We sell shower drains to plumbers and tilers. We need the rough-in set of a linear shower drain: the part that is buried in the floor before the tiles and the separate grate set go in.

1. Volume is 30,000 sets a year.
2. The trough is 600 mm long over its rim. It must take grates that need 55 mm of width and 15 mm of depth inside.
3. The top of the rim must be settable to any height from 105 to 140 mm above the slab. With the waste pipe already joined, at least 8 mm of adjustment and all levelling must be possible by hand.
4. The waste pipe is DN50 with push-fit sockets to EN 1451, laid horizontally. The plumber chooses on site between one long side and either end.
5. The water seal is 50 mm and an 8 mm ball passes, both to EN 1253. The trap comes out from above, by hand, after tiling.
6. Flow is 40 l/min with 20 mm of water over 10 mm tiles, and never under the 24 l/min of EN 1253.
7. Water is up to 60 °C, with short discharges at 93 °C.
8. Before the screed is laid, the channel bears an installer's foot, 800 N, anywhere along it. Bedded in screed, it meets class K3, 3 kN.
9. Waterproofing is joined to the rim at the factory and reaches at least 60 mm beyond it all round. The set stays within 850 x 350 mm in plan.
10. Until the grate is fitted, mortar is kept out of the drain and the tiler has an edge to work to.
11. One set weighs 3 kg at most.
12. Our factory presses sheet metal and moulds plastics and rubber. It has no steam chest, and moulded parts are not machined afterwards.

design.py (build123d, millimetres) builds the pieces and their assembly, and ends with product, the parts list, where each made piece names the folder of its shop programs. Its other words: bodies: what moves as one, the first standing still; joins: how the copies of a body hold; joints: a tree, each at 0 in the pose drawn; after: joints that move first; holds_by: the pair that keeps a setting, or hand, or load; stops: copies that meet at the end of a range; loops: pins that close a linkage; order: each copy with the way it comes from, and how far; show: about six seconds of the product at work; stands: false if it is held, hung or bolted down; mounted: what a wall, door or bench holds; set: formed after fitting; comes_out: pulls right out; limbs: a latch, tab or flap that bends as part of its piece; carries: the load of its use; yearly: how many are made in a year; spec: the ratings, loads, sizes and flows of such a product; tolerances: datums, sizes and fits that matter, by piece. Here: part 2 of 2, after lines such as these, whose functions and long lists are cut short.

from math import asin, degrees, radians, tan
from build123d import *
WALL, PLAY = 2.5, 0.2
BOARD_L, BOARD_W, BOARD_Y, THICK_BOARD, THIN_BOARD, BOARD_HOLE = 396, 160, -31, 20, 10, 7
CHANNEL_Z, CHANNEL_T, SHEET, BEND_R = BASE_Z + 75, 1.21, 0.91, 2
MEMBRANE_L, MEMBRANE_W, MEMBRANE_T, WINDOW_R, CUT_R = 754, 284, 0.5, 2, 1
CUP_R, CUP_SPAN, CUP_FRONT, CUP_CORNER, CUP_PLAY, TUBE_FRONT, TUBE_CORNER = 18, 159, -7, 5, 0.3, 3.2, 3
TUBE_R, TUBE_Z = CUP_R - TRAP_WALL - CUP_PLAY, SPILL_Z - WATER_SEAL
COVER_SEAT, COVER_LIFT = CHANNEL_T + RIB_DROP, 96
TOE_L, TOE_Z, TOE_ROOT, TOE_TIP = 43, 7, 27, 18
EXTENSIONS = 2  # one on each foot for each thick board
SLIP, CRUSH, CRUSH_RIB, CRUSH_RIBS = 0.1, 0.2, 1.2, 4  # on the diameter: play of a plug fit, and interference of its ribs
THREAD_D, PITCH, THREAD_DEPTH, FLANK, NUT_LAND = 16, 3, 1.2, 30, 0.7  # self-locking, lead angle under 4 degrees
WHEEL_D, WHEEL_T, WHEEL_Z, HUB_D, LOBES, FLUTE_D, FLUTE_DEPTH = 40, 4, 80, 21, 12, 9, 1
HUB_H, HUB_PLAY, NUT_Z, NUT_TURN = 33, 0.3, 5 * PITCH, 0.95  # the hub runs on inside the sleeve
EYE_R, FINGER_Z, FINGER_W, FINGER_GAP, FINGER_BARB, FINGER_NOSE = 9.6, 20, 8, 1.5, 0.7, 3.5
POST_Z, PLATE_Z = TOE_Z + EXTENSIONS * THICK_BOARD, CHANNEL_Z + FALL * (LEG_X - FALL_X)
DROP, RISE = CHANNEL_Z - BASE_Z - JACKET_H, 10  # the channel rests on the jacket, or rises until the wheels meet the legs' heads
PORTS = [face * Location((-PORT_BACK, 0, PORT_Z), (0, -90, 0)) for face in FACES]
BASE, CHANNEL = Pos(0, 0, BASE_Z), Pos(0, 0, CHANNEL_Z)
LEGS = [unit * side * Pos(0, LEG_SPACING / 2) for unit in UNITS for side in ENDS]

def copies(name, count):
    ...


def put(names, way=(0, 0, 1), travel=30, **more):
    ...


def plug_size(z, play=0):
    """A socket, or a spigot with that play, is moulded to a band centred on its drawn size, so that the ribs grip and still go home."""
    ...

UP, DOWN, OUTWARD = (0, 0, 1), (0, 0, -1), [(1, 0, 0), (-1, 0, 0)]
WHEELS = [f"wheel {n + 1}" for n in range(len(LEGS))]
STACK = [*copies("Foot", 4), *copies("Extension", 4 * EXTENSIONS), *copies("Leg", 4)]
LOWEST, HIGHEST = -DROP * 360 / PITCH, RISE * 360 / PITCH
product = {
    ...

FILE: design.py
    "joins": [
        # Once installed, the installer's floor screws clamp angles and boards to the slab
        ["Thick board-2", "Thick board-1", "rests"], ["Thin board-1", "Thick board-2", "rests"],
        *[[name, "Thin board-1", "rests"] for name in copies("Fixing angle", 2)],
        ["Body lid-1", "Drain body-1", "weld"],  # hot plate, relieved for the tongue
        ["Neck seal-1", "Body lid-1", "snap"], ["Jacket-1", "Body lid-1", "press"],
        *[[name, "Drain body-1", "press"] for name in copies("O-ring", 2)],  # the ring's friction holds a plug, which can be pulled out
        # Plug fits on crush ribs, which the installer pushes together and pulls apart by hand
        *[[name, f"Link-{n // 2 + 1}", "press"] for n, name in enumerate(copies("Foot", 4))],
        *[[*pair, "press"] for pair in zip(STACK[4:], STACK)],
        ["Neck-1", "Channel-1", "weld"],  # laser lap seam
        *[[name, "Channel-1", "weld"] for name in copies("Weld stud", 4)],  # capacitor discharge
        ["Membrane-1", "Channel-1", "glue"], *[[name, "Membrane-1", "glue"] for name in copies("End pad", 2)],
        ["Trap cup-1", "Dip tube-1", "snap"], ["Trap seal-1", "Dip tube-1", "snap"],
    ],
    "joints": [
        # With the thin board left out, the wheels go down another 10 mm, to the legs' shanks
        *[{"name": name, "type": "screw", "on": "base", "moves": name, "at": tuple(place.position), "axis": UP, "pitch": PITCH, "range": [LOWEST, HIGHEST]}
          for name, place in zip(WHEELS, LEGS)],
        {"name": "height", "type": "slide", "on": "base", "moves": "channel", "at": [0, 0, CHANNEL_Z], "axis": UP, "range": [-DROP, RISE]},
        {"name": "trap", "type": "slide", "on": "channel", "moves": "trap", "at": [0, 0, CHANNEL_Z], "axis": UP, "range": [0, 85],
         "comes_out": True, "holds_by": ["Trap seal-1", "Neck-1"]},
        # The cover only stands in the trough, whose ends keep it in place
        {"name": "cover", "type": "slide", "on": "channel", "moves": "cover", "at": [0, 0, CHANNEL_Z], "axis": UP, "range": [-COVER_LIFT, 0],
         "comes_out": True, "holds_by": "posed"},
    ],
    # Each hub turns in its sleeve, and takes it along both ways
    "loops": [{"between": [name, "channel"], "at": tuple((place * Pos(0, 0, WHEEL_Z + HUB_H)).position), "axis": UP} for name, place in zip(WHEELS, LEGS)],
    # The fingers spring in as a hub is snapped into its sleeve
    "limbs": [{"name": f"finger {n}{k}", "of": f"Wheel-{n}", "range": [0, 2.5], "after": {WHEELS[0]: HIGHEST},
               "box": [[min(0, side * HUB_D), -FINGER_W / 2 - PLAY, FINGER_Z + PLAY], [max(0, side * HUB_D), FINGER_W / 2 + PLAY, 2 * FINGER_Z]],
               "at": tuple((place * Pos(side * THREAD_D / 2, 0, WHEEL_Z + FINGER_Z + PLAY)).position), "axis": tuple(place.y_axis.direction * -side)}
              for n, place in enumerate(LEGS, 1) for k, side in (("a", 1), ("b", -1))],
    "stops": [
        *[{"joint": name, "at": HIGHEST, "between": [f"Wheel-{n}", f"Leg-{n}"]} for n, name in enumerate(WHEELS, 1)],
        {"joint": "height", "at": -DROP, "between": ["Channel-1", "Jacket-1"]},
        {"joint": "trap", "at": 0, "between": ["Dip tube-1", "Neck-1"]},
        {"joint": "cover", "at": -COVER_LIFT, "between": ["Cover-1", "Channel-1"]},
    ],
    "order": [
        {"put": ["Thick board-1"]}, put("Thick board-2"), put("Thin board-1"),
        {"group": "sump", "steps": [
            {"put": ["Drain body-1"]}, put("Body lid-1"), put("Neck seal-1"),
            *[step for n, way in enumerate(OUTWARD, 1) for step in (
                {"group": f"plug {n}", "steps": [{"put": [f"Port plug-{n}"]}, put(f"O-ring-{n}", OUTWARD[n % 2])]}, put(f"@plug {n}", way))]]},
        put("@sump"),
        *[put(name, way) for name, way in zip(copies("Fixing angle", 2), OUTWARD)],
        put(copies("Filler", 2), travel=70), put("Jacket-1", travel=80),
        {"group": "channel", "steps": [
            {"put": ["Channel-1"]}, put("Neck-1", DOWN, 50), put(copies("Weld stud", 4), DOWN), put("Membrane-1"), put(copies("End pad", 2), DOWN),
            *[step for n in (1, 2) for step in (
                {"group": f"legs {n}", "steps": [{"put": [f"Head plate-{n}"]}, *[step for k in (2 * n - 1, 2 * n) for step in (
                    put(f"Wheel-{k}", DOWN), put(f"Leg-{k}", DOWN, 39, lead=PITCH, at=tuple(LEGS[k - 1].position)))]]}, put(f"@legs {n}", DOWN))],
            *[put(copies(*kind), DOWN) for kind in (("Anchor strap", 2), ("Washer", 4), ("Nut", 4))],
            *[put(STACK[n:n + 4], DOWN) for n in range(4 * EXTENSIONS, -1, -4)], put(copies("Link", 2), DOWN)]},
        put("@channel", travel=140),
        {"group": "trap", "steps": [{"put": ["Dip tube-1"]}, put("Trap seal-1", DOWN, 70), put("Trap cup-1", DOWN, 60)]},
        put("@trap", travel=90), put("Cover-1"),
    ],
    "show": [
        {"move": {WHEELS[0]: HIGHEST}, "seconds": 1.6}, {"move": {WHEELS[0]: 0}, "seconds": 1.2},
        {"move": {"trap": 80}, "seconds": 1}, {"move": {"trap": 0}, "seconds": 1}, {"move": {"cover": -COVER_LIFT}, "seconds": 1.2},
    ],
    "tolerances": {"Foot": {"features": [plug_size(TOE_Z, SLIP)]}, "Extension": {"features": [plug_size(0), plug_size(THICK_BOARD, SLIP)]},
                   "Leg": {"features": [plug_size(POST_Z)]}},
    "stands": False,
    "mounted": ["Thick board-1", *copies("Foot", 4)],  # the installer's screws go through the toes, and through angles and boards
    "carries": [{"on": ["Channel-1"], "newtons": 800}],  # an installer's foot; in service the screed carries the 3 kN of class K3
    "spec": {
        "size": [MEMBRANE_L, MEMBRANE_W, None], "grams": 2500,
        "work": [{"drive": "wheel 1", "by": "finger", "out": "height", "travel": DROP + RISE, "newtons": 40}],
        "flows": [{"of": "water", "bar": 0.01, "bore": 8, "in": [0, (TUBE_FRONT + TUBE_R) / 2, CHANNEL_Z - 2],
                   "out": tuple((BASE * PORTS[2] * Pos(0, 0, 3)).position)}],
    },
}
